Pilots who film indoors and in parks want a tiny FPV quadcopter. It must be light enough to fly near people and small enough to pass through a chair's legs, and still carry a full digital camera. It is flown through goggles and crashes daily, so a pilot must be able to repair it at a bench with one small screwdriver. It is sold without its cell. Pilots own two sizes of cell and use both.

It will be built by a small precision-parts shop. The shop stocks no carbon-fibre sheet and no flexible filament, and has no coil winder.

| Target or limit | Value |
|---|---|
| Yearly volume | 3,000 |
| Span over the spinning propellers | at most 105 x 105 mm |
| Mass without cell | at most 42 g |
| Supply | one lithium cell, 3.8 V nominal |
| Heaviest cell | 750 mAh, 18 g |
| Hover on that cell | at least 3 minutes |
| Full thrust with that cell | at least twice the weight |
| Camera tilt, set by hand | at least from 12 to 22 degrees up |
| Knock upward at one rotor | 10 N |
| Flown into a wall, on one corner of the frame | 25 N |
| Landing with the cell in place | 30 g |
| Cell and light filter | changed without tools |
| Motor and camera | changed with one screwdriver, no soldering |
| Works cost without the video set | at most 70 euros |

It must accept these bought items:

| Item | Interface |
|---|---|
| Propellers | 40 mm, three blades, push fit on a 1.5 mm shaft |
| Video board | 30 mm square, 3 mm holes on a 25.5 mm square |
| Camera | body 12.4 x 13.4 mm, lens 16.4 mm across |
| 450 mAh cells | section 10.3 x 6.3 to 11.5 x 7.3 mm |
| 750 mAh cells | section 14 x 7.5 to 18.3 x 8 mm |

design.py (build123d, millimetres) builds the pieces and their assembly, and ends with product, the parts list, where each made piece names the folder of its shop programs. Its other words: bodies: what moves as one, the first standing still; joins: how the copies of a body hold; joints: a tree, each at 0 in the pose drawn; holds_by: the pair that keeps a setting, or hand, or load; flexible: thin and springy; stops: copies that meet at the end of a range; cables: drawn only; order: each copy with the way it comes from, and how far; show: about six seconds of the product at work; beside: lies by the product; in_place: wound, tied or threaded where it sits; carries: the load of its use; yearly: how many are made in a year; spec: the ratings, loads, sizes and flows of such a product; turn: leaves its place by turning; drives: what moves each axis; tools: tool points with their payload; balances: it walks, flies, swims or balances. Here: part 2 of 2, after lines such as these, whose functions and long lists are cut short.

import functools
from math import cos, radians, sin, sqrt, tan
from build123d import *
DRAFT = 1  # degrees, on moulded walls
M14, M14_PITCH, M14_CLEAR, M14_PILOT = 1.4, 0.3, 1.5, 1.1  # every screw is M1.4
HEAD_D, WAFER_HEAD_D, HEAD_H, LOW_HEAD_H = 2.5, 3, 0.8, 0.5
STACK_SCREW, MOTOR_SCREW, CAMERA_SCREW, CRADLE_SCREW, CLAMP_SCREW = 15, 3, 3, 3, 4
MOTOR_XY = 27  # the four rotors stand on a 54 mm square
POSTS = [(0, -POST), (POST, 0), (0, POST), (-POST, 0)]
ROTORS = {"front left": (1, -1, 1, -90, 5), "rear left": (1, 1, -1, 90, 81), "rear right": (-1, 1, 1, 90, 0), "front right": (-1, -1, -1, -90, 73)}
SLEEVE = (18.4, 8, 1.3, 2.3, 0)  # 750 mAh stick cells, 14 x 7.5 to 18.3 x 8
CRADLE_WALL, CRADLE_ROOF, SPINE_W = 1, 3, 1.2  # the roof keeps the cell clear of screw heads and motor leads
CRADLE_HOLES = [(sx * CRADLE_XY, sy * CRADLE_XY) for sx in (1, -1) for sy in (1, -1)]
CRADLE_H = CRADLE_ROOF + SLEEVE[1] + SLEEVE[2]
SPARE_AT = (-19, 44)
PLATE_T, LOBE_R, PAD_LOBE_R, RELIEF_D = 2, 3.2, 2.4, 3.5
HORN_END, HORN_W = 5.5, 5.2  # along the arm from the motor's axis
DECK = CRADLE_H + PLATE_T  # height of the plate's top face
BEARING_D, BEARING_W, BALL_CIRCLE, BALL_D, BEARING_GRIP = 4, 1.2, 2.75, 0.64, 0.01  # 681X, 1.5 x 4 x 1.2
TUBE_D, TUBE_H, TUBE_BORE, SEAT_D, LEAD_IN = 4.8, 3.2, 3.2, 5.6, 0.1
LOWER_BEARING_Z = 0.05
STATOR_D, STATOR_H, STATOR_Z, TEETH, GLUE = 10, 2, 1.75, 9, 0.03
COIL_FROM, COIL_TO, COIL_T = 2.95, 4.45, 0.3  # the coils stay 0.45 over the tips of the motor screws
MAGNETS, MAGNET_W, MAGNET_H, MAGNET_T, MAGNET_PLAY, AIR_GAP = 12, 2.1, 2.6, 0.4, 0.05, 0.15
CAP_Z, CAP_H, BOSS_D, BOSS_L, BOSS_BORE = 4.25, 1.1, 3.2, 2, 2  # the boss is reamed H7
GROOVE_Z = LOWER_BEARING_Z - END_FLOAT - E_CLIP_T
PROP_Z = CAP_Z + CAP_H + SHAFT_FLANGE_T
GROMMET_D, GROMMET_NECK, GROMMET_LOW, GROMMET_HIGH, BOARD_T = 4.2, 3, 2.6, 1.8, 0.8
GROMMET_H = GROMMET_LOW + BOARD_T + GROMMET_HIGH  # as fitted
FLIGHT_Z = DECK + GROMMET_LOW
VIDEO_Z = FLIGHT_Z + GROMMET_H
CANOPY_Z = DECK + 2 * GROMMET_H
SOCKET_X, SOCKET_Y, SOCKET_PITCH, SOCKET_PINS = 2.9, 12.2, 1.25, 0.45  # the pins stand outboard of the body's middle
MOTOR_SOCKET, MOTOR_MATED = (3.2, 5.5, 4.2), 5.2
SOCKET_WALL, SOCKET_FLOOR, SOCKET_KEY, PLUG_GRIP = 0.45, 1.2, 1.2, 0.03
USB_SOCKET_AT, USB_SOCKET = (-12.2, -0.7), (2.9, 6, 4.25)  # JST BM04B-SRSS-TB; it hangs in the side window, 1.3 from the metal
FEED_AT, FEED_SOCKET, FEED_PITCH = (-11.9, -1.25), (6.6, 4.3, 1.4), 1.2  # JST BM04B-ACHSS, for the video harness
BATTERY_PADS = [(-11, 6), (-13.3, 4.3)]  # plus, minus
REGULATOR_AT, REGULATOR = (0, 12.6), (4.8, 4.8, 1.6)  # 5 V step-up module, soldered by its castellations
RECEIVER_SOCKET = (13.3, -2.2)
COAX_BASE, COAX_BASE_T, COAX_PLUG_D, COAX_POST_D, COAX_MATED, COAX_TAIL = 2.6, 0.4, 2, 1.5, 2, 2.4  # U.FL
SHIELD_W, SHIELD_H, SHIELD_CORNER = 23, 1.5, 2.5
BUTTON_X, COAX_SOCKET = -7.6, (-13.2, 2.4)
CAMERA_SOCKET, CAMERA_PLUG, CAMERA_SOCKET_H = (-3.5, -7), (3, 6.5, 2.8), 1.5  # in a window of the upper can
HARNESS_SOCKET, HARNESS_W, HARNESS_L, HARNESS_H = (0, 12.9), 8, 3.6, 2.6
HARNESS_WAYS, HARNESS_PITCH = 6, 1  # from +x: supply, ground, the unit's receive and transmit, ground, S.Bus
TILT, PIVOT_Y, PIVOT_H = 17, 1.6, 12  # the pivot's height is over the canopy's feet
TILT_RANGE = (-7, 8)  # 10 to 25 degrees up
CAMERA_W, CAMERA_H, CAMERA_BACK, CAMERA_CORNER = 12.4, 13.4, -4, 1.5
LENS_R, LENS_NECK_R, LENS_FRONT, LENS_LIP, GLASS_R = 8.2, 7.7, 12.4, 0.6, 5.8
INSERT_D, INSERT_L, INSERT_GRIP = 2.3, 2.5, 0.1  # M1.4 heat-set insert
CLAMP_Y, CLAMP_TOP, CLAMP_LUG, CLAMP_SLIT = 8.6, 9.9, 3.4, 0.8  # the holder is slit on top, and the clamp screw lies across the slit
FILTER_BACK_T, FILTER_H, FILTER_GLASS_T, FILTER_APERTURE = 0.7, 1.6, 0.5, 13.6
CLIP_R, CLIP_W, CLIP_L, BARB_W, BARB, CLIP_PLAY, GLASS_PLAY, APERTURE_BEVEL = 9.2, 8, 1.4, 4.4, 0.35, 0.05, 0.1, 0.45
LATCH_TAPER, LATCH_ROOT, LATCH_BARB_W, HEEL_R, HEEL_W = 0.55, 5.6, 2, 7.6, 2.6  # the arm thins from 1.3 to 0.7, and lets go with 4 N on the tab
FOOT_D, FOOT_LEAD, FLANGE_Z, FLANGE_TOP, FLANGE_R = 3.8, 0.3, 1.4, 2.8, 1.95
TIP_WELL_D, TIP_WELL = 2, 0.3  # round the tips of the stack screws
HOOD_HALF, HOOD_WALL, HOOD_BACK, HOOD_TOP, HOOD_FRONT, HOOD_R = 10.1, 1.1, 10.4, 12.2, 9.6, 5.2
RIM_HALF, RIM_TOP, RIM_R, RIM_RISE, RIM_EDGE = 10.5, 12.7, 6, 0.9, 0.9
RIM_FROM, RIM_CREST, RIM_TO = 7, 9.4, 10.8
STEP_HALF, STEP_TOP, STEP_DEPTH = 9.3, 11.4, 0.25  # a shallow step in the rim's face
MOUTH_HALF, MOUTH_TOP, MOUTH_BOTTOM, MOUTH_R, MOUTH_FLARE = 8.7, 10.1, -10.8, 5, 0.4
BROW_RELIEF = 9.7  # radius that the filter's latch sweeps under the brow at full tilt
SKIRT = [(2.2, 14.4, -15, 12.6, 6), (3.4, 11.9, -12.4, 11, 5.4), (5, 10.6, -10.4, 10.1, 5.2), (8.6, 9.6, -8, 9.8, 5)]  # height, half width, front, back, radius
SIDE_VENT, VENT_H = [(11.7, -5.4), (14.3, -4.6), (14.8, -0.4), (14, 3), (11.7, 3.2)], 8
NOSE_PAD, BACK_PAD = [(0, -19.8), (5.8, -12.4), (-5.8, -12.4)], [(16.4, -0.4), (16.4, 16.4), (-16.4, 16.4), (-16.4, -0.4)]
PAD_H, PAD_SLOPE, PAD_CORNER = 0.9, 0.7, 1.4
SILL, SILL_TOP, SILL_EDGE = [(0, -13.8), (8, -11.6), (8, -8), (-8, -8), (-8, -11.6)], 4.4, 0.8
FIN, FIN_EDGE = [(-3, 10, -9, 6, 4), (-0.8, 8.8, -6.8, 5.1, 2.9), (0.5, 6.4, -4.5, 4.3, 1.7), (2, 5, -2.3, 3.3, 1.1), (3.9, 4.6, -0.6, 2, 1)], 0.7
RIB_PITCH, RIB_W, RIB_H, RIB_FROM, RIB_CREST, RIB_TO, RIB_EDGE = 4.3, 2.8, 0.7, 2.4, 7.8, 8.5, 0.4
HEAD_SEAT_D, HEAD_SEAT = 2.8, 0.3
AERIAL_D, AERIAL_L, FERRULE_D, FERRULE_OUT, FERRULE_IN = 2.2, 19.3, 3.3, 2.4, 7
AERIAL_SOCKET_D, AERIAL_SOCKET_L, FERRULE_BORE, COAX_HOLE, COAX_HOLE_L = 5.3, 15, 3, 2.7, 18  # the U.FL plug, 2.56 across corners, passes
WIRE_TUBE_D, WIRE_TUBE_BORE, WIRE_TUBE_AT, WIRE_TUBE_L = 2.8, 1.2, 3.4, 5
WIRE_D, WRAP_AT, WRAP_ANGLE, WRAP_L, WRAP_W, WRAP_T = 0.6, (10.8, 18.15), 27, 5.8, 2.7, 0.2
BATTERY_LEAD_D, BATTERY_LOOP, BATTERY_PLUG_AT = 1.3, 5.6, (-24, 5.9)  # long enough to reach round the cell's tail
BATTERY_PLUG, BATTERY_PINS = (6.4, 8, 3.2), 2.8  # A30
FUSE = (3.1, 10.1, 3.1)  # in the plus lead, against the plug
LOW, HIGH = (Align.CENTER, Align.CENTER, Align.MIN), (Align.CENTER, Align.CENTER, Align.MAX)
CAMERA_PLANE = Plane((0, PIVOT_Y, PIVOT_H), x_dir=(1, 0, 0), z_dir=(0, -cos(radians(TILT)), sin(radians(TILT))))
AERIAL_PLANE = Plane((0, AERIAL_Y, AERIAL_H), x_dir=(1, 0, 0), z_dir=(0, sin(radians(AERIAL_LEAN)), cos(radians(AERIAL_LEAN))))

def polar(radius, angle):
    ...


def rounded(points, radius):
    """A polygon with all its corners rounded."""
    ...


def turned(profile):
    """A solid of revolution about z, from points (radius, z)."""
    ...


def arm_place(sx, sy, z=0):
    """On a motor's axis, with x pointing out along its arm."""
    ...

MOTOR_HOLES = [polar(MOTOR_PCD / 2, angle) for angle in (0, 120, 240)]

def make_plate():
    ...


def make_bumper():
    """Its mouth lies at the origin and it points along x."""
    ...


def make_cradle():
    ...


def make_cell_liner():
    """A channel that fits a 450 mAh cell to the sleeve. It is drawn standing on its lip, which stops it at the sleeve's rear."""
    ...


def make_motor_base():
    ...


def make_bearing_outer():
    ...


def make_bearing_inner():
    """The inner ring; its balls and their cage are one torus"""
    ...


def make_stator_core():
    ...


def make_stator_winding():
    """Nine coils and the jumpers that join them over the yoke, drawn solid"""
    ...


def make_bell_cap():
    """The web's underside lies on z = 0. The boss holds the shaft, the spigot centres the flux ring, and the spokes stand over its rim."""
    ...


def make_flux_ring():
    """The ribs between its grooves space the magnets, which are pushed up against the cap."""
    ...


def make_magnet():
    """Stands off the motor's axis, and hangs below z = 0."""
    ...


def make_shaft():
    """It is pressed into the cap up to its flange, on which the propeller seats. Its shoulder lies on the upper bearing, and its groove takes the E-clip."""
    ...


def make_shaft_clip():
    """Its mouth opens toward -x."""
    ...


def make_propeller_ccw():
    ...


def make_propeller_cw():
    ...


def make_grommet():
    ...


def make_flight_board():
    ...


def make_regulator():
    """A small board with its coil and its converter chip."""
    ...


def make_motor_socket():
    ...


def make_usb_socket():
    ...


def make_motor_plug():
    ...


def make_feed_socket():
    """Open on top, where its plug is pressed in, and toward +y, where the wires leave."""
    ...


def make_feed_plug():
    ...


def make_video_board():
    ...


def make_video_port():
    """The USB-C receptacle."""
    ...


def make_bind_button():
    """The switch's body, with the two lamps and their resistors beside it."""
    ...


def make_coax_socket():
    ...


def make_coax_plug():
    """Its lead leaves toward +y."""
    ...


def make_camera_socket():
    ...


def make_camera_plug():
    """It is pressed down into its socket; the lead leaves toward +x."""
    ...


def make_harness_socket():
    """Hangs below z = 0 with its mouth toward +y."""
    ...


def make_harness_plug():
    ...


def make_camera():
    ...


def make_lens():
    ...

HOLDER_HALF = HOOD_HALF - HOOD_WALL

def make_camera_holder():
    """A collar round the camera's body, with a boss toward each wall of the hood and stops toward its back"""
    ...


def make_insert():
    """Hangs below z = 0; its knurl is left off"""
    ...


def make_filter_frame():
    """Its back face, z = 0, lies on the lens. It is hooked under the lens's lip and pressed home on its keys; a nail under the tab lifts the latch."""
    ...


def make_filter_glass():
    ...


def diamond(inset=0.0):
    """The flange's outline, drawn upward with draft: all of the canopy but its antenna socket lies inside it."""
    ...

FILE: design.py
@functools.cache
def hood(wall=0.0):
    """The hood's outside, or with wall the room in it, which is open below."""
    foot = FLANGE_Z - wall
    lean = (PIVOT_H - foot) * tan(radians(DRAFT))
    with BuildPart() as shape:
        with BuildSketch(Plane.XY.offset(foot)):
            with Locations((0, HOOD_BACK - wall + lean)):
                Rectangle(2 * (HOOD_HALF - wall + lean), 30, align=(Align.CENTER, Align.MAX))
        extrude(amount=35, taper=DRAFT)
        split(bisect_by=Plane(CAMERA_PLANE.from_local_coords((0, HOOD_TOP - wall, 0)), z_dir=CAMERA_PLANE.y_dir), keep=Keep.BOTTOM)
        fillet(shape.edges().filter_by(lambda e: e.center().Z > foot + 1 and e.center().Y > -10), HOOD_R - wall)
        split(bisect_by=CAMERA_PLANE.offset(HOOD_FRONT - wall), keep=Keep.BOTTOM)
        add(diamond(wall + 0.3), mode=Mode.INTERSECT)
    return shape.part


def rim():
    """The raised lip round the camera's opening; it runs down into the flange."""
    with BuildPart() as lip:
        for along, less in ((RIM_FROM, RIM_RISE), (RIM_CREST, 0), (RIM_TO, 0)):
            with BuildSketch(CAMERA_PLANE.offset(along)):
                with Locations((0, RIM_TOP - less)):
                    RectangleRounded(2 * (RIM_HALF - less), 40, RIM_R - less, align=(Align.CENTER, Align.MAX))
        loft(ruled=True)
        add(diamond(0.15), mode=Mode.INTERSECT)
        split(bisect_by=Plane.XY.offset(FLANGE_Z))
        face = lip.faces().filter_by(CAMERA_PLANE).sort_by(Axis.Y)[0]
        fillet(face.edges().filter_by(lambda e: e.center().Z > FLANGE_TOP), RIM_EDGE)
    return lip.part


def skirt():
    """The flange swells toward the hood in a hollow curve."""
    with BuildPart() as swell:
        for height, half, front, back, radius in SKIRT:
            with BuildSketch(Plane.XY.offset(height)):
                with Locations((0, (front + back) / 2)):
                    RectangleRounded(2 * half, back - front, radius)
        loft()
        add(diamond(0.05), mode=Mode.INTERSECT)
    return swell.part


def fin():
    """The stub on the roof that the craft tips over when it lies on its back."""
    roof = Plane(CAMERA_PLANE.from_local_coords((0, HOOD_TOP, 0)), x_dir=(1, 0, 0), z_dir=CAMERA_PLANE.y_dir)
    with BuildPart() as stub:
        for height, width, front, back, radius in FIN:
            with BuildSketch(roof.offset(height)):
                with Locations((0, (front + back) / 2)):
                    RectangleRounded(width, back - front, radius)
        loft()
        fillet(stub.faces().filter_by(roof).sort_by(Axis.Z)[-1].edges(), FIN_EDGE)
    return stub.part


def gill():
    """A ramp with a round nose on the hood's left cheek, in the camera's axes."""
    with BuildPart() as ramp:
        with BuildSketch(Plane.ZX) as section:
            add(rounded([(RIB_FROM - 1, HOOD_HALF - 0.25), (RIB_CREST, HOOD_HALF + RIB_H), (RIB_TO, HOOD_HALF - 0.25),
                         (RIB_TO, HOOD_HALF - 2), (RIB_FROM - 1, HOOD_HALF - 2)], 0))
            fillet(section.vertices(), RIB_H)
        extrude(amount=RIB_W / 2, both=True)
        fillet(ramp.edges().group_by(Axis.Y)[0] + ramp.edges().group_by(Axis.Y)[-1], RIB_EDGE)
    return ramp.part


def pads():
    """The flange is thicker at the nose and behind the vents, and a pointed sill lies under the camera's opening."""
    with BuildPart() as sill:
        with BuildSketch(Plane.XY.offset(FLANGE_TOP - 0.5)):
            add(rounded(SILL, PAD_CORNER))
        extrude(amount=SILL_TOP - FLANGE_TOP + 0.5, taper=DRAFT)
        fillet(sill.edges().group_by(Axis.Z)[-1], SILL_EDGE)
    with BuildPart() as raised:
        for outline in (NOSE_PAD, BACK_PAD):
            for height, inset in ((-0.1, 0), (PAD_H, PAD_SLOPE)):
                with BuildSketch(Plane.XY.offset(FLANGE_TOP + height)):
                    add(rounded(outline, PAD_CORNER))
                    offset(amount=-inset)
            loft(ruled=True)
        add(sill.part)
        add(diamond(0.45), mode=Mode.INTERSECT)
    return raised.part


def canopy_skin():
    """The canopy before it is hollowed and pierced."""
    with BuildPart() as skin:
        add(diamond())
        split(bisect_by=Plane.XY.offset(FLANGE_TOP), keep=Keep.BOTTOM)
        fillet(skin.edges().group_by(Axis.Z)[-1], 0.4)
        with Locations(POSTS):
            Cylinder(FOOT_D / 2, FLANGE_Z, align=LOW)
        add(skirt())
        add(pads())
        add([hood(), rim(), fin()])
        left = gill()
        with Locations(CAMERA_PLANE):
            with GridLocations(0, RIB_PITCH, 1, 3):
                add([left, left.mirror(Plane.YZ)])
        with Locations(AERIAL_PLANE):
            Cylinder(AERIAL_SOCKET_D / 2, AERIAL_SOCKET_L, align=HIGH)
            with Locations((0, WIRE_TUBE_AT, -1)):
                Cylinder(WIRE_TUBE_D / 2, WIRE_TUBE_L, align=HIGH)
    return skin.part


def canopy_mouth():
    """The camera's opening, flared toward the front."""
    with BuildPart() as mouth:
        for along, more in ((HOOD_FRONT - HOOD_WALL - 0.6, -0.05), (RIM_TO - MOUTH_FLARE, 0), (RIM_TO + 0.2, MOUTH_FLARE + 0.2)):
            with BuildSketch(CAMERA_PLANE.offset(along)):
                with Locations((0, (MOUTH_TOP + MOUTH_BOTTOM) / 2)):
                    RectangleRounded(2 * (MOUTH_HALF + more), MOUTH_TOP - MOUTH_BOTTOM + 2 * more, MOUTH_R + more)
        loft(ruled=True)
        with BuildSketch(CAMERA_PLANE.offset(RIM_TO - STEP_DEPTH)):
            with Locations((0, (STEP_TOP + MOUTH_BOTTOM) / 2)):
                RectangleRounded(2 * STEP_HALF, STEP_TOP - MOUTH_BOTTOM, MOUTH_R + MOUTH_FLARE)
        extrude(amount=2 * STEP_DEPTH, taper=-45)
        with BuildSketch(CAMERA_PLANE.rotated((-TILT_RANGE[1], 0, 0)).offset(LENS_FRONT - CLIP_L - 0.4)):
            Circle(BROW_RELIEF)
            Rectangle(2 * LATCH_ROOT + 0.6, 2 * BROW_RELIEF, align=(Align.CENTER, Align.MIN), mode=Mode.INTERSECT)
        extrude(amount=3)
    return mouth.part


def canopy_moulding():
    """The canopy before its antenna holes are drilled."""
    with BuildPart() as canopy:
        add(canopy_skin())
        add([hood(HOOD_WALL), canopy_mouth()], mode=Mode.SUBTRACT)
        with BuildSketch():
            for side in (1, -1):
                add(rounded([(side * x, y) for x, y in SIDE_VENT], 0.9))
            with Locations(POSTS):
                Circle(M14_PILOT / 2)
        extrude(amount=VENT_H, mode=Mode.SUBTRACT)
        with Locations(POSTS):
            Cone(M14_PILOT / 2 + FOOT_LEAD, M14_PILOT / 2, FOOT_LEAD, align=LOW, mode=Mode.SUBTRACT)
            with Locations((0, 0, FLANGE_TOP - TIP_WELL)):
                Cylinder(TIP_WELL_D / 2, TIP_WELL + 2 * PAD_H, align=LOW, mode=Mode.SUBTRACT)
        for side in (1, -1):
            with Locations(Plane((side * (HOOD_HALF - HEAD_SEAT), PIVOT_Y, PIVOT_H), z_dir=(side, 0, 0))):
                Cylinder(HEAD_SEAT_D / 2, 2, align=LOW, mode=Mode.SUBTRACT)
                Cylinder(M14_CLEAR / 2, 4, mode=Mode.SUBTRACT)
    return canopy.part


def make_canopy():
    with BuildPart() as canopy:
        add(canopy_moulding())
        with Locations(AERIAL_PLANE):
            with Locations((0, 0, -FERRULE_IN)):
                Cylinder(FERRULE_BORE / 2, FERRULE_IN, align=LOW, mode=Mode.SUBTRACT)
                Cone(0, FERRULE_BORE / 2, FERRULE_BORE / 2 * tan(radians(31)), align=HIGH, mode=Mode.SUBTRACT)
            Cylinder(COAX_HOLE / 2, COAX_HOLE_L, align=HIGH, mode=Mode.SUBTRACT)
            with Locations((0, WIRE_TUBE_AT, 0)):
                Cylinder(WIRE_TUBE_BORE / 2, WIRE_TUBE_L + 1, align=HIGH, mode=Mode.SUBTRACT)
    return canopy.part


def make_antenna():
    """z = 0 lies at the mouth of its socket."""
    return turned([(0, -FERRULE_IN), (FERRULE_D / 2 - 0.3, -FERRULE_IN), (FERRULE_D / 2, 0.3 - FERRULE_IN), (FERRULE_D / 2, FERRULE_OUT), (AERIAL_D / 2, FERRULE_OUT + 1.8),
                   (AERIAL_D / 2, AERIAL_L - 0.15), (AERIAL_D / 2 - 0.15, AERIAL_L), (0, AERIAL_L)])


def make_wrap():
    """Tape round a strut and its three leads; z = 0 is the plate's underside."""
    with BuildPart() as wrap:
        with BuildSketch(Plane.YZ):
            with Locations((0, (PLATE_T + WIRE_D + 0.1) / 2)):
                RectangleRounded(WRAP_W + 2 * WRAP_T, PLATE_T + WIRE_D + 0.1 + 2 * WRAP_T, 2 * WRAP_T)
                Rectangle(WRAP_W, PLATE_T + WIRE_D + 0.1, mode=Mode.SUBTRACT)
        extrude(amount=WRAP_L / 2, both=True)
    return wrap.part


def make_battery_plug():
    width, length, height = BATTERY_PLUG
    with BuildPart() as plug:
        Box(width, length, height, align=LOW)
        chamfer(plug.edges().filter_by(Axis.Y).group_by(Axis.X)[-1], 0.9)  # keyed against reversal
        with Locations([(side * BATTERY_PINS / 2, -length / 2, height / 2) for side in (1, -1)]):
            Cylinder(0.5, 6, rotation=(90, 0, 0))
    return plug.part


def make_fuse():
    with BuildPart() as fuse:
        Box(*FUSE)
        fillet(fuse.edges().filter_by(Axis.Y), 0.3)
    return fuse.part


def screw(length, head, head_d=HEAD_D):
    """A cross-recessed M1.4 precision screw, JCIS 10-70."""
    with BuildPart() as part:
        Cylinder(head_d / 2, head, align=LOW)
        fillet(part.edges().group_by(Axis.Z)[-1], 0.25)
        with Locations((0, 0, head)):
            for angle in (0, 90):
                Box(1.5, 0.35, 0.7, rotation=(0, 0, angle), mode=Mode.SUBTRACT)
        Cylinder(M14 / 2, length, align=HIGH)
        chamfer(part.edges().group_by(Axis.Z)[0], 0.15)
    return part.part


def make_stack_screw():
    return screw(STACK_SCREW, LOW_HEAD_H)


def make_motor_screw():
    return screw(MOTOR_SCREW, HEAD_H)


def make_camera_screw():
    return screw(CAMERA_SCREW, LOW_HEAD_H)


def make_clamp_screw():
    return screw(CLAMP_SCREW, LOW_HEAD_H)


def make_cradle_screw():
    return screw(CRADLE_SCREW, LOW_HEAD_H, WAFER_HEAD_D)


MOTORS = [arm_place(sx, sy, DECK) for sx, sy, *_ in ROTORS.values()]
BELLS = [Location((sx * MOTOR_XY, sy * MOTOR_XY, DECK + CAP_Z), (0, 0, bell)) for sx, sy, _, _, bell in ROTORS.values()]
PROPS = {hand: [Location((sx * MOTOR_XY, sy * MOTOR_XY, DECK + PROP_Z), (0, 0, blade)) for sx, sy, h, blade, _ in ROTORS.values() if h == hand] for hand in (1, -1)}
SOCKETS = [Location((sx * SOCKET_X, sy * SOCKET_Y, FLIGHT_Z), (0, 0, 90 - 90 * sx)) for sx, sy, *_ in ROTORS.values()]
WRAPS = [Location((sx * WRAP_AT[0], sy * WRAP_AT[1], CRADLE_H), (0, 0, sx * sy * WRAP_ANGLE)) for sx, sy, *_ in ROTORS.values()]
CANOPY = Location((0, 0, CANOPY_Z))
CAMERA = CANOPY * CAMERA_PLANE.location
AERIAL = CANOPY * AERIAL_PLANE.location
VIDEO = Location((0, 0, VIDEO_Z), (0, 0, 45))
STATOR_PLACE = Location((0, 0, STATOR_Z), (0, 0, 180 / TEETH))  # a slot, not a coil, lies over each screw
BEARING_ZS = (LOWER_BEARING_Z, TUBE_H - BEARING_W)
FLIGHT_TOP = FLIGHT_Z + BOARD_T
RECEIVER = Location((*RECEIVER_SOCKET, FLIGHT_TOP))
FEED = Location((*FEED_AT, FLIGHT_TOP))

if __name__ == "__main__":
    base, outer, inner, core, winding = make_motor_base(), make_bearing_outer(), make_bearing_inner(), make_stator_core(), make_stator_winding()
    cap, flux, magnet, shaft, clip = make_bell_cap(), make_flux_ring(), make_magnet(), make_shaft(), make_shaft_clip()
    ccw, cw, bumper, grommet, wrap = make_propeller_ccw(), make_propeller_cw(), make_bumper(), make_grommet(), make_wrap()
    socket, plug, stack_screw, motor_screw, camera_screw = make_motor_socket(), make_motor_plug(), make_stack_screw(), make_motor_screw(), make_camera_screw()
    insert, coax_socket, coax_plug, cradle_screw = make_insert(), make_coax_socket(), make_coax_plug(), make_cradle_screw()
    assembly = Compound(children=[
        Location((0, 0, CRADLE_H)) * make_plate(),  # Plate-1
        Location((0, 0, CRADLE_H)) * make_cradle(),  # Battery cradle-1
        *[motor * Pos(HORN_END, 0, -PLATE_T / 2) * bumper for motor in MOTORS],  # Bumper
        *[motor * base for motor in MOTORS],  # Motor base
        *[motor * Pos(0, 0, z) * outer for motor in MOTORS for z in BEARING_ZS],  # Bearing outer ring
        *[motor * Pos(0, 0, z) * inner for motor in MOTORS for z in BEARING_ZS],  # Bearing inner ring
        *[motor * STATOR_PLACE * core for motor in MOTORS],  # Stator core
        *[motor * STATOR_PLACE * winding for motor in MOTORS],  # Stator winding
        *[bell * cap for bell in BELLS],  # Bell cap
        *[bell * Pos(0, 0, -MAGNET_H) * flux for bell in BELLS],  # Flux ring
        *[bell * Rot(0, 0, k * 360 / MAGNETS) * magnet for bell in BELLS for k in range(0, MAGNETS, 2)],  # Magnet
        *[bell * Rot(0, 0, k * 360 / MAGNETS) * magnet for bell in BELLS for k in range(1, MAGNETS, 2)],  # Reverse magnet
        *[motor * shaft for motor in MOTORS],  # Shaft
        *[motor * Pos(0, 0, GROOVE_Z) * clip for motor in MOTORS],  # Shaft clip
        *[motor * Pos(x, y, -PLATE_T) * Rot(180, 0, 0) * motor_screw for motor in MOTORS for x, y in MOTOR_HOLES],  # Motor screw
        *[place * ccw for place in PROPS[1]],  # Propeller CCW
        *[place * cw for place in PROPS[-1]],  # Propeller CW
        *[place * wrap for place in WRAPS],  # Lead wrap
        *[Location((x, y, z)) * grommet for z in (DECK, DECK + GROMMET_H) for x, y in POSTS],  # Grommet
        Location((0, 0, FLIGHT_Z)) * make_flight_board(),  # Flight board-1
        Location((*REGULATOR_AT, FLIGHT_TOP)) * make_regulator(),  # Regulator-1
        Location((*USB_SOCKET_AT, FLIGHT_Z)) * make_usb_socket(),  # USB socket-1
        FEED * make_feed_socket(),  # Feed socket-1
        FEED * make_feed_plug(),  # Feed plug-1
        RECEIVER * coax_socket,  # Receiver socket-1
        RECEIVER * coax_plug,  # Receiver plug-1
        *[place * socket for place in SOCKETS],  # Motor socket
        *[place * plug for place in SOCKETS],  # Motor plug
        VIDEO * make_video_board(),  # Video board-1
        VIDEO * make_video_port(),  # Video port-1
        VIDEO * make_bind_button(),  # Bind button-1
        VIDEO * Pos(*COAX_SOCKET, BOARD_T) * coax_socket,  # Antenna socket-1
        VIDEO * Pos(*COAX_SOCKET, BOARD_T) * coax_plug,  # Antenna plug-1
        VIDEO * Pos(*CAMERA_SOCKET, BOARD_T) * make_camera_socket(),  # Camera socket-1
        VIDEO * Pos(*CAMERA_SOCKET, BOARD_T) * make_camera_plug(),  # Camera plug-1
        VIDEO * Pos(HARNESS_SOCKET) * make_harness_socket(),  # Harness socket-1
        VIDEO * Pos(HARNESS_SOCKET) * make_harness_plug(),  # Harness plug-1
        CANOPY * make_canopy(),  # Canopy-1
        AERIAL * make_antenna(),  # Video antenna-1
        CAMERA * make_camera_holder(),  # Camera holder-1
        *[CAMERA * Rot(0, side * 90, 0) * Pos(0, 0, HOLDER_HALF) * insert for side in (1, -1)],  # Insert
        CAMERA * make_camera(),  # Camera-1
        CAMERA * make_lens(),  # Lens-1
        CAMERA * Pos(0, 0, LENS_FRONT) * make_filter_frame(),  # Filter frame-1
        CAMERA * Pos(0, 0, LENS_FRONT + FILTER_BACK_T) * make_filter_glass(),  # Filter glass-1
        *[CAMERA * Rot(0, side * 90, 0) * Pos(0, 0, HOOD_HALF - HEAD_SEAT) * camera_screw for side in (1, -1)],  # Camera screw
        CAMERA * Pos(CLAMP_SCREW / 2, CLAMP_Y, 0) * Rot(0, 90, 0) * make_clamp_screw(),  # Clamp screw-1
        *[Location((x, y, CRADLE_H), (180, 0, 0)) * stack_screw for x, y in POSTS],  # Stack screw
        *[Location((x, y, CRADLE_H - CRADLE_WALL), (180, 0, 0)) * cradle_screw for x, y in CRADLE_HOLES],  # Cradle screw
        Location((*BATTERY_PLUG_AT, 0)) * make_battery_plug(),  # Battery plug-1
        Location((BATTERY_PLUG_AT[0] - BATTERY_PINS / 2, BATTERY_PLUG_AT[1] + (BATTERY_PLUG[1] + FUSE[1]) / 2, BATTERY_PLUG[2] / 2)) * make_fuse(),  # Fuse-1
        Location((*SPARE_AT, 0)) * make_cell_liner(),  # Cell liner-1
    ])

PURPLE, YEARLY = "#6a14b0 plastic", 3000
VIDEO_UNIT = "DJI O4 air unit video board, 3.7 to 13.2 V, 5 W"
CAMERA_UNIT = "DJI O4 camera with wide lens, 4K"
STATOR = "wound stator 1002, 9 slots, 23500 KV, 5 A"
BEARING = "ball bearing 681X, 1.5 x 4 x 1.2"
MAGNET = f"block magnet N52SH, {MAGNET_W} x {MAGNET_H} x {MAGNET_T}, magnetised through its thickness"
PROPELLER = "propeller 40 mm, three blades, for a 1.5 mm shaft"


def thread(length, pitch, male=True, start=0):
    return [{"male": male, "d": M14, "pitch": pitch, "from": [0, 0, -start], "to": [0, 0, -length]}]


def copies(name, count, first=1):
    return [f"{name}-{k}" for k in range(first, first + count)]


NAMES = list(ROTORS)
PROP_OF = [f"Propeller {'CCW' if hand > 0 else 'CW'}-{k // 2 + 1}" for k, (_, _, hand, _, _) in enumerate(ROTORS.values())]
bodies, joins, motor_steps = {"frame": []}, [], []
for n, name in enumerate(NAMES, 1):
    north, south = (copies(kind, MAGNETS // 2, MAGNETS // 2 * (n - 1) + 1) for kind in ("Magnet", "Reverse magnet"))
    outers, inners = copies("Bearing outer ring", 2, 2 * n - 1), copies("Bearing inner ring", 2, 2 * n - 1)
    bodies[f"{name} rotor"] = [f"Bell cap-{n}", f"Flux ring-{n}", f"Shaft-{n}", f"Shaft clip-{n}", PROP_OF[n - 1], *inners, *north, *south]
    joins += [[f"Shaft-{n}", piece, "press"] for piece in (f"Bell cap-{n}", PROP_OF[n - 1])] + [[f"Shaft clip-{n}", f"Shaft-{n}", "clamp"]]
    joins += [[piece, f"Flux ring-{n}", "glue"] for piece in (f"Bell cap-{n}", *north, *south)]
    joins += [[piece, f"Motor base-{n}", "press"] for piece in outers]
    joins += [[f"Stator core-{n}", f"Motor base-{n}", "glue"], [f"Bumper-{n}", "Plate-1", "press"], [f"Lead wrap-{n}", "Plate-1", "glue"],
              [f"Motor socket-{n}", "Flight board-1", "solder"], [f"Motor plug-{n}", f"Motor socket-{n}", "press"]]  # plugs hold by their friction locks
    motor_steps += [
        {"group": f"bell {n}", "steps": [  # then balanced to 1 mg with epoxy inside the ring
            {"put": [f"Bell cap-{n}"]},
            {"put": [f"Shaft-{n}"], "from": [0, 0, 1], "travel": 8},
            {"put": [f"Flux ring-{n}"], "from": [0, 0, -1], "travel": 8},
            {"put": north, "from": [0, 0, -1], "travel": 8},
            {"put": south, "from": [0, 0, -1], "travel": 8}]},
        {"group": f"motor {n}", "steps": [
            {"put": [f"Motor base-{n}"]},
            {"put": [outers[0], inners[0]], "from": [0, 0, -1], "travel": 4},
            {"put": [outers[1], inners[1]], "from": [0, 0, 1], "travel": 4},
            {"put": [f"Stator core-{n}", f"Stator winding-{n}"], "from": [0, 0, 1], "travel": 5},
            {"put": [f"@bell {n}"], "from": [0, 0, 1], "travel": 8},
            {"put": [f"Shaft clip-{n}"], "from": [*ROTORS[name][:2], 0], "travel": 7}]}]
bodies["camera"] = ["Camera holder-1", "Camera-1", "Lens-1", "Filter frame-1", "Filter glass-1", *copies("Camera screw", 2), "Clamp screw-1", *copies("Insert", 2)]
joins += [["Camera-1", "Camera holder-1", "clamp"], ["Filter frame-1", "Camera-1", "snap"], ["Filter glass-1", "Filter frame-1", "glue"],
          ["Video antenna-1", "Canopy-1", "press"], ["Fuse-1", "Battery plug-1", "solder"]]
joins += [[insert, "Camera holder-1", "press"] for insert in copies("Insert", 2)]  # pressed in hot
ON_FLIGHT_TOP = ["Regulator-1", "Feed socket-1", "Receiver socket-1"]
ON_VIDEO = ["Video port-1", "Bind button-1", "Harness socket-1", "Antenna socket-1", "Camera socket-1"]
joins += [[piece, "Flight board-1", "solder"] for piece in (*ON_FLIGHT_TOP, "USB socket-1")] + [[piece, "Video board-1", "solder"] for piece in ON_VIDEO]
joins += [[f"{kind} plug-1", f"{kind} socket-1", "press"] for kind in ("Feed", "Harness", "Receiver", "Antenna", "Camera")]
AHEAD, UP, DOWN = tuple(CAMERA_PLANE.z_dir), (0, 0, 1), (0, 0, -1)


def lead(d, finish, *way):
    """A cable through (point, direction) pairs on the frame."""
    return {"d": d, "finish": finish, "through": [step if len(step) == 3 else ["frame", tuple(step[0]), tuple(step[1])] for step in way]}


def motor_lead(sx, sy, k):
    """Phase k of -1, 0, 1: from under the coils, along the strut and through its wrap, down the plate's window and up into the plug."""
    def at(x, y, z, angle, rise=0):
        way = polar(cos(radians(rise)), angle)
        return (sx * x, sy * y, DECK + z), (sx * way[0], sy * way[1], sin(radians(rise)))
    coil, run, aside = polar(3.9, 225 - 10 * k), polar(WRAP_L / 2, WRAP_ANGLE), polar(k * (WIRE_D + 0.05), WRAP_ANGLE + 90)
    x, y, lying = WRAP_AT[0] + aside[0], WRAP_AT[1] + aside[1], WIRE_D / 2 + 0.05
    pin, plug = SOCKET_Y + k * SOCKET_PITCH, GROMMET_LOW - MOTOR_MATED
    return lead(WIRE_D, "black rubber", at(MOTOR_XY + coil[0], MOTOR_XY + coil[1], STATOR_Z - COIL_T - WIRE_D / 2, 212, -12),
                at(x + run[0], y + run[1], lying, 180 + WRAP_ANGLE), at(x - run[0] + 0.3, y - run[1] + 0.15, lying, 180 + WRAP_ANGLE),
                at(6.2 - 0.1 * k, 14.9 + 0.8 * k, 0.6, 235, -25), at(5.9, 13.9 + 0.8 * k, -1.8, 40, -70), at(4.4, 13.2 + 1.1 * k, plug - 1.9, 210), at(SOCKET_X, pin, plug, 0, 90))


def seen(place, point, way):
    """A point and a direction of a placed piece, in the craft's coordinates."""
    start = (place * Pos(point)).position
    return tuple(start), tuple((place * Pos(Vector(point) + Vector(way))).position - start)


# Supply rails
#   VBAT  1S LiHV cell on the A30 plug, 3.0 to 4.35 V, 8 A mean: two 22 AWG leads to the flight board's holes, then a 1 milliohm shunt
#   5 V   step-up module on the flight board, 1.3 A: feed socket and harness to the video board, which feeds the camera through its coaxial bundle
#   3.3 V linear regulator, 0.3 A, fed through diodes from 5 V or from USB: processor, inertial sensor and receiver
# Each motor: a controller and a 5 A three-phase bridge on VBAT on the flight board, its socket and three leads. There are no brakes or encoders.
#   A phase carries 2 A r.m.s. in a hover through its 1.25 mm plug and 30 AWG lead, as is usual on such craft.
#   The processor reads the shunt: it allows 21.5 A, 5 A a motor, for two seconds, then holds the draw to 13.5 A, 3 A a motor.
#   A controller shuts its bridge off when its rotor is blocked or the board passes 120 C.
# A flight cell has no fuse or protection board: a 20 A fuse in the plus lead, against the plug, opens on a short. The processor reads VBAT and warns the pilot at 3.5 V over the harness's serial lines.
#   The cell is charged outside the craft.
# Stop: disarming or a lost link shuts the bridges off; pulling the battery plug isolates everything.
cables = [motor_lead(sx, sy, k) for sx, sy, *_ in ROTORS.values() for k in (-1, 0, 1)]
for (x, y), side, colour in zip(BATTERY_PADS, (1, -1), ("red rubber", "black rubber")):  # down through the plate and the cradle's lug, which takes the pull
    bend, (mid_x, mid_y), lying = BATTERY_LOOP + side * BATTERY_PINS / 2, (BATTERY_PLUG_AT[0] + BATTERY_LOOP, BATTERY_PLUG_AT[1] + BATTERY_PLUG[1] / 2 + FUSE[1]), BATTERY_PLUG[2] / 2
    cables.append(lead(BATTERY_LEAD_D, colour, ((x, y, FLIGHT_Z), DOWN), ((x, y, CRADLE_H - 2 * CRADLE_WALL), DOWN), ((x + 0.6, y + 3, CRADLE_H - 7), (0.3, 1, -0.7)),
                       ((mid_x + bend, mid_y, lying), (0, 1, 0)), ((mid_x, mid_y + bend, lying), (-1, 0, 0)), ((mid_x - bend, mid_y, lying), (0, -1, 0)),
                       *([((mid_x - bend, mid_y - FUSE[1], lying), (0, -1, 0))] if side < 0 else [])))  # the minus lead runs on past the fuse
for k, colour in enumerate(("red rubber", "black rubber", "white rubber", "yellow rubber")):  # 5 V, ground, transmit, receive, on ways 1 to 4 of both plugs
    across, mouth = ((HARNESS_WAYS - 1) / 2 - k) * HARNESS_PITCH, HARNESS_SOCKET[1] + HARNESS_L / 2 + SOCKET_WALL
    cables.append(lead(0.5, colour, seen(VIDEO, (across, mouth, -HARNESS_H / 2), (0, 1, 0)), seen(VIDEO, (across - 1.4, mouth + 1.8, -HARNESS_H / 2 - 1), (-1.4, 0, -1)),
                       seen(VIDEO, (across - 2.8, mouth, -HARNESS_H / 2 - 2), (0, -1, 0)),
                       seen(FEED, ((1.5 - k) * FEED_PITCH, FEED_SOCKET[1] / 2 - SOCKET_WALL, (FEED_SOCKET[2] + SOCKET_WALL) / 2), (0, -1, 0))))
ON_CAN = VIDEO_Z + BOARD_T + SHIELD_H + 0.65
cables += [
    lead(1.2, "black rubber", ["camera", *seen(CAMERA, (4, 0, CAMERA_BACK - 0.6), (-1, 0, 0))], ["camera", *seen(CAMERA, (-3, 0, CAMERA_BACK - 0.8), (-1, 0, 0))],
         ((-7, 5.6, ON_CAN + 6), (0, -0.3, -1)), ((-3.4, 2.6, ON_CAN + 1.1), (1, -0.2, -0.1)), ((2, 1.8, ON_CAN + 0.3), (1, -0.1, -0.1)), ((5.5, -2.4, ON_CAN), (0, -1, 0)),
         seen(VIDEO, (CAMERA_SOCKET[0] + CAMERA_PLUG[0] / 2, CAMERA_SOCKET[1], BOARD_T + SHIELD_H + 0.65), (-1, 0, 0))),  # camera to video board, with a loop for plugging
    lead(0.8, "black rubber", seen(AERIAL, (0, 0, -FERRULE_IN), (0, 0, -1)), seen(AERIAL, (0, 0, -AERIAL_SOCKET_L - 0.5), (0, 0, -1)),
         ((-1.2, 4, ON_CAN - 0.2), (-0.6, -1, 0)), ((-9.5, 1, ON_CAN - 0.2), (-1, -0.1, 0)), ((-13.7, -2.6, ON_CAN - 0.2), (-0.2, -1, -0.1)),
         seen(VIDEO, (COAX_SOCKET[0], COAX_SOCKET[1] + COAX_TAIL, BOARD_T + 1.4), (0, -1, 0))),  # video antenna
    lead(0.8, "black rubber", ((RECEIVER_SOCKET[0], RECEIVER_SOCKET[1] + COAX_TAIL, FLIGHT_TOP + 1.4), (0, 1, 0)), ((8.5, 17, DECK + 4.2), (-0.1, 1, 0)),
         ((6.4, 22, DECK + 4.2), (-1, 0.5, 0)), ((0.8, 22.6, DECK + 5.6), (-1, 0, 0.8)), ((-1, 21.4, DECK + 12.4), (0.1, -0.5, 1)),
         seen(AERIAL, (0, WIRE_TUBE_AT, -WIRE_TUBE_L - 1), UP), seen(AERIAL, (0, WIRE_TUBE_AT, -0.5), UP))]  # receiver antenna

product = {
    "name": "Firefly16 1S Nano Baby V3 O4 Wide, FPV quadcopter",
    "yearly": YEARLY,
    "pieces": {
        "Plate": {"folder": "plate", "material": "aluminium 7075-T6", "finish": "#1c1c1e anodised"},

        "Battery cradle": {"folder": "battery_cradle", "material": "TPU", "finish": "black plastic"},
        "Cell liner": {"folder": "cell_liner", "material": "TPU", "finish": "black plastic"},
        "Bumper": {"folder": "bumper", "material": "TPU", "finish": PURPLE},
        "Canopy": {"folder": "canopy", "material": "TPU", "finish": PURPLE},
        "Camera holder": {"folder": "camera_holder", "material": "PA6", "finish": "black plastic"},
        "Filter frame": {"folder": "filter_frame", "material": "PA6", "finish": "#55585a plastic"},
        "Motor base": {"folder": "motor_base", "material": "aluminium 6061-T6", "finish": "#b8860b anodised"},
        "Bell cap": {"folder": "bell_cap", "material": "aluminium 7075-T6", "finish": "#7a2be0 anodised"},
        "Flux ring": {"folder": "flux_ring", "material": "free-cutting steel 11SMnPb30", "finish": "#7a2be0 paint"},
        "Shaft": {"folder": "shaft", "material": "stainless steel 420", "finish": "stainless steel"},
        "Flight board": {"folder": "flight_board", "material": "FR4", "finish": "white plastic"},
        "Bearing outer ring": {"bought": BEARING, "material": "bearing steel 100Cr6", "finish": "steel", "grams": 0.04},
        "Bearing inner ring": {"bought": BEARING, "material": "bearing steel 100Cr6", "finish": "steel", "grams": 0.04},
        "Stator core": {"bought": STATOR, "material": "electrical steel M270-35A", "finish": "#5f8a62 paint", "grams": 0.42},
        "Stator winding": {"bought": STATOR, "material": "copper", "finish": "copper", "grams": 0.3},
        "Magnet": {"bought": f"{MAGNET}, north inward", "material": "neodymium", "finish": "nickel", "grams": 0.016},
        "Reverse magnet": {"bought": f"{MAGNET}, south inward", "material": "neodymium", "finish": "nickel", "grams": 0.016},
        "Shaft clip": {"bought": "E-clip 1.2, JIS B 2805", "material": "stainless spring steel 301", "flexible": True, "finish": "stainless steel", "grams": 0.01},
        "Propeller CCW": {"bought": f"{PROPELLER}, anticlockwise", "material": "PC", "finish": "#a8a8aa clear", "grams": 0.24},
        "Propeller CW": {"bought": f"{PROPELLER}, clockwise", "material": "PC", "finish": "#a8a8aa clear", "grams": 0.24},
        "Grommet": {"bought": "damping grommet for a 3 mm board hole, silicone", "material": "silicone", "finish": "#b8b8b8 rubber", "grams": 0.07},
        "Motor screw": {"bought": "cross-recess screw M1.4 x 3, with thread lock", "material": "steel", "finish": "blackened steel", "grams": 0.055, "threads": thread(MOTOR_SCREW, M14_PITCH)},
        "Stack screw": {"bought": "cross-recess screw M1.4 x 15, low head, with thread lock", "material": "steel", "finish": "stainless steel", "grams": 0.18,
                        "threads": thread(CANOPY_Z - CRADLE_H, M14_PITCH) + thread(STACK_SCREW, -M14_PITCH, start=CANOPY_Z - CRADLE_H)},  # its tip forms the thread in the canopy
        "Cradle screw": {"bought": "cross-recess screw M1.4 x 3, wafer head, with thread lock", "material": "steel", "finish": "blackened steel", "grams": 0.055,
                         "threads": thread(CRADLE_SCREW, M14_PITCH)},
        "Camera screw": {"bought": "cross-recess screw M1.4 x 3, low head, with thread lock", "material": "steel", "finish": "stainless steel", "grams": 0.05, "threads": thread(CAMERA_SCREW, M14_PITCH)},
        "Clamp screw": {"bought": "cross-recess screw M1.4 x 4, low head", "material": "steel", "finish": "stainless steel", "grams": 0.06, "threads": thread(CLAMP_SCREW, M14_PITCH)},
        "Insert": {"bought": "knurled brass heat-set insert M1.4 x 2.5, 2.3 across", "material": "brass C360", "finish": "brass", "grams": 0.06,
                   "threads": thread(INSERT_L, M14_PITCH, male=False)},
        "Lead wrap": {"bought": "acetate cloth tape, 6 mm", "material": "fabric", "finish": "#2a2a2a fabric", "grams": 0.02},
        "Regulator": {"bought": "step-up module, 1S to 5 V 2 A, castellated", "material": "FR4", "finish": "#151515 plastic", "grams": 0.15},
        "Motor socket": {"bought": "Molex PicoBlade 53047-0310 socket, 3 pins at 1.25 mm, upright", "material": "PA6", "finish": "#ecead8 plastic", "grams": 0.08},
        "Motor plug": {"bought": "Molex PicoBlade 51021-0300 plug, 3 pins at 1.25 mm", "material": "PA6", "finish": "#ecead8 plastic", "grams": 0.05},
        "USB socket": {"bought": "JST BM04B-SRSS-TB socket, 4 pins at 1 mm, upright", "material": "PA6", "finish": "#ecead8 plastic", "grams": 0.09},
        "Feed socket": {"bought": "JST BM04B-ACHSS socket, 4 pins at 1.2 mm", "material": "PA6", "finish": "#ecead8 plastic", "grams": 0.04},
        "Feed plug": {"bought": "JST ACHR-04V-S plug, 4 pins at 1.2 mm", "material": "PA6", "finish": "#ecead8 plastic", "grams": 0.03},
        "Video board": {"bought": VIDEO_UNIT, "material": "FR4", "finish": "#151515 plastic", "grams": 4.4},
        "Video port": {"bought": VIDEO_UNIT, "material": "stainless steel 304", "finish": "stainless steel", "grams": 0.5},
        "Bind button": {"bought": VIDEO_UNIT, "material": "stainless steel 304", "finish": "#d8d8d8 plastic", "grams": 0.05},
        "Harness socket": {"bought": VIDEO_UNIT, "material": "PA6", "finish": "#ecead8 plastic", "grams": 0.15},
        "Harness plug": {"bought": "plug, 6 pins at 1 mm", "material": "PA6", "finish": "#ecead8 plastic", "grams": 0.06},
        "Antenna socket": {"bought": VIDEO_UNIT, "material": "brass C260", "finish": "#d8d8d8 plastic", "grams": 0.015},
        "Antenna plug": {"bought": "U.FL plug, crimped on the video antenna's lead", "material": "brass C260", "finish": "gold", "grams": 0.025},
        "Camera socket": {"bought": VIDEO_UNIT, "material": "PA6", "finish": "black plastic", "grams": 0.03},
        "Camera plug": {"bought": "plug of the camera's coaxial bundle", "material": "PA6", "finish": "black plastic", "grams": 0.05},
        "Receiver socket": {"bought": "U.FL socket, Hirose U.FL-R-SMT-1", "material": "brass C260", "finish": "#d8d8d8 plastic", "grams": 0.015},
        "Receiver plug": {"bought": "U.FL plug, with a 2.4 GHz antenna on 0.8 mm coaxial lead", "material": "brass C260", "finish": "gold", "grams": 0.045},
        "Video antenna": {"bought": "sleeve dipole antenna 5.8 GHz", "material": "brass C260", "finish": "#4a4a4c plastic", "grams": 0.7},
        "Camera": {"bought": CAMERA_UNIT, "material": "PC", "finish": "#161616 plastic", "grams": 3.9},
        "Lens": {"bought": CAMERA_UNIT, "material": "glass", "finish": "#0c1a0c paint", "grams": 0.5},
        "Filter glass": {"bought": "ND8 filter glass 0.5 mm", "material": "glass", "finish": "#101810 clear", "grams": 0.26},
        "Battery plug": {"bought": "A30 battery plug, 2 pins, 15 A lasting, 30 A in bursts", "material": "PA6", "finish": "black plastic", "grams": 0.4},
        "Fuse": {"bought": "surface-mount fuse 20 A, 10.1 x 3.1 x 3.1, in a shrink sleeve", "material": "brass C260", "finish": "red rubber", "grams": 0.3},
    },
    "bodies": bodies,
    "joins": joins,
    "joints": [*({"name": f"{name} rotor", "type": "hinge", "on": "frame", "moves": f"{name} rotor", "at": [sx * MOTOR_XY, sy * MOTOR_XY, DECK + TUBE_H / 2], "axis": [0, 0, hand]}
                 for name, (sx, sy, hand, _, _) in ROTORS.items()),
               {"name": "camera tilt", "type": "hinge", "on": "frame", "moves": "camera", "at": [0, PIVOT_Y, CANOPY_Z + PIVOT_H], "axis": [-1, 0, 0],
                "range": TILT_RANGE, "holds_by": ["Camera holder-1", "Canopy-1"]}],  # the side screws draw the soft walls onto the holder's bosses
    "stops": [{"joint": "camera tilt", "at": end, "between": ["Camera holder-1", "Canopy-1"]} for end in TILT_RANGE],
    # 23,500 rpm/V gives 0.41 mN m/A: 3 A lasting, 5 A peak, and 89,000 rpm unloaded at 3.8 V.
    # These blades lift 14 g each at 22,000 rpm and 2.4 A, which is a hover with the 18 g cell, and 31 g at 33,000 rpm and 5 A.
    "drives": [{"joint": f"{name} rotor", "by": [f"Stator core-{n}", f"Flux ring-{n}"], "rated": 0.0012, "peak": 0.002, "speed": 89000 * 6} for n, name in enumerate(NAMES, 1)],
    # The 750 mAh cell; for a 450 mAh one the liner, which is supplied loose, goes into the cradle
    "tools": [{"on": "Battery cradle-1", "at": [0, 0, CRADLE_H - CRADLE_ROOF - SLEEVE[1] / 2], "payload_kg": 0.018}],
    "beside": ["Cell liner-1"],
    "balances": True,
    "cables": cables,
    "order": [
        *motor_steps,
        {"group": "flight", "steps": [
            {"put": ["Flight board-1"]},
            {"put": ON_FLIGHT_TOP, "from": UP, "travel": 4},
            {"put": [*copies("Motor socket", 4), "USB socket-1"], "from": DOWN, "travel": 5},
            {"put": ["Receiver plug-1", "Feed plug-1"], "from": UP, "travel": 4},
            {"put": copies("Grommet", 4), "from": DOWN, "travel": 6}]},
        {"group": "video", "steps": [
            {"put": ["Video board-1", *ON_VIDEO]},
            {"put": copies("Grommet", 4, 5), "from": DOWN, "travel": 6}]},
        {"group": "camera", "steps": [
            {"put": ["Camera holder-1"]},
            {"put": ["Insert-1"], "from": [1, 0, 0], "travel": 4},
            {"put": ["Insert-2"], "from": [-1, 0, 0], "travel": 4},
            {"put": ["Camera-1", "Lens-1"], "from": AHEAD, "travel": 10},
            {"put": ["Clamp screw-1"], "from": [1, 0, 0], "travel": 5}]},
        {"group": "head", "steps": [
            {"put": ["Canopy-1"]},
            {"put": ["@camera"], "from": AHEAD, "travel": 24},  # the soft mouth gives 0.3 a side
            {"put": ["Camera screw-1"], "from": [1, 0, 0], "travel": 6},
            {"put": ["Camera screw-2"], "from": [-1, 0, 0], "travel": 6},
            {"put": ["Video antenna-1"], "from": tuple(AERIAL_PLANE.z_dir), "travel": 10}]},  # its plug and lead go through the socket first
        {"group": "filter", "steps": [
            {"put": ["Filter frame-1"]},
            {"put": ["Filter glass-1"], "from": AHEAD, "travel": 5}]},
        {"group": "battery lead", "steps": [
            {"put": ["Battery plug-1"]},
            {"put": ["Fuse-1"], "from": [0, 1, 0], "travel": 5}]},
        {"put": ["Plate-1"]},
        *({"put": [f"@motor {n}"], "from": UP, "travel": 10} for n in range(1, 5)),
        {"put": copies("Motor screw", 12), "from": DOWN, "travel": 6},
        *({"put": [f"Bumper-{n}"], "from": [sx, sy, 0], "travel": 7} for n, (sx, sy, *_) in enumerate(ROTORS.values(), 1)),
        {"put": copies("Stack screw", 4), "from": DOWN, "travel": 16},  # screwed into the plate, 2 short of home: posts for the boards
        {"put": ["@flight"], "from": UP, "travel": 20},
        {"put": copies("Motor plug", 4), "from": DOWN, "travel": 6},
        {"put": copies("Lead wrap", 4), "in_place": "wound"},
        {"put": ["@video"], "from": UP, "travel": 10},
        {"put": ["Harness plug-1"], "from": [-1, 1, 0], "travel": 6},
        {"put": ["Antenna plug-1", "Camera plug-1"], "from": UP, "travel": 4},  # the head lies tipped back beside the stack, on the slack of its leads
        {"put": ["@head"], "from": UP, "travel": 10},  # held down on the grommets while the posts are run home into its feet, hard against the plate
        {"put": ["Battery cradle-1"], "from": DOWN, "travel": 10},
        {"put": copies("Cradle screw", 4), "from": DOWN, "travel": 14},
        {"put": PROP_OF, "from": UP, "travel": 8},  # each shaft stands on an anvil, through the plate's relief hole
        {"put": ["@filter"], "turn": {"at": seen(CAMERA, (0, -LENS_R, LENS_FRONT), UP)[0], "axis": [1, 0, 0], "angle": 12},  # hooked under the lip, then swung shut
         "path": [tuple(CAMERA_PLANE.y_dir * -0.5), tuple(CAMERA_PLANE.z_dir * 6)]},
        {"put": ["@battery lead"], "from": [-1, 0, 0], "travel": 10},  # it comes with the flight board, on its lead
        {"put": ["Cell liner-1"], "from": [0, 1, 0], "travel": 10}],
    "show": [{"move": {"camera tilt": TILT_RANGE[0] + 1}, "seconds": 0.7},
             {"move": {"camera tilt": TILT_RANGE[1] - 1}, "seconds": 0.9},
             {"move": {f"{name} rotor": 360 for name in NAMES}, "seconds": 1.2, "steady": True},  # armed, at idle
             {"move": {f"{name} rotor": 2160 for name in NAMES}, "seconds": 2, "steady": True},  # lift
             {"move": {f"{name} rotor": 3240 + 360 * hand for name, (_, _, hand, _, _) in ROTORS.items()}, "seconds": 1.4, "steady": True}],  # yaw
    "carries": [{"on": ["Battery cradle-1"], "newtons": 5.3}],  # the heavier cell in a landing of 30 g
    "spec": {"size": [95, 95, None], "grams": 39.8, "volts": 3.8, "watts": 28,
             "loads": [{"on": "Motor base-1", "newtons": 10, "way": UP},  # a knock on one arm; full thrust is 0.3 N
                       {"on": "Bumper-2", "newtons": 25, "way": [-1, -1, 0]}]},  # flown into a wall
}
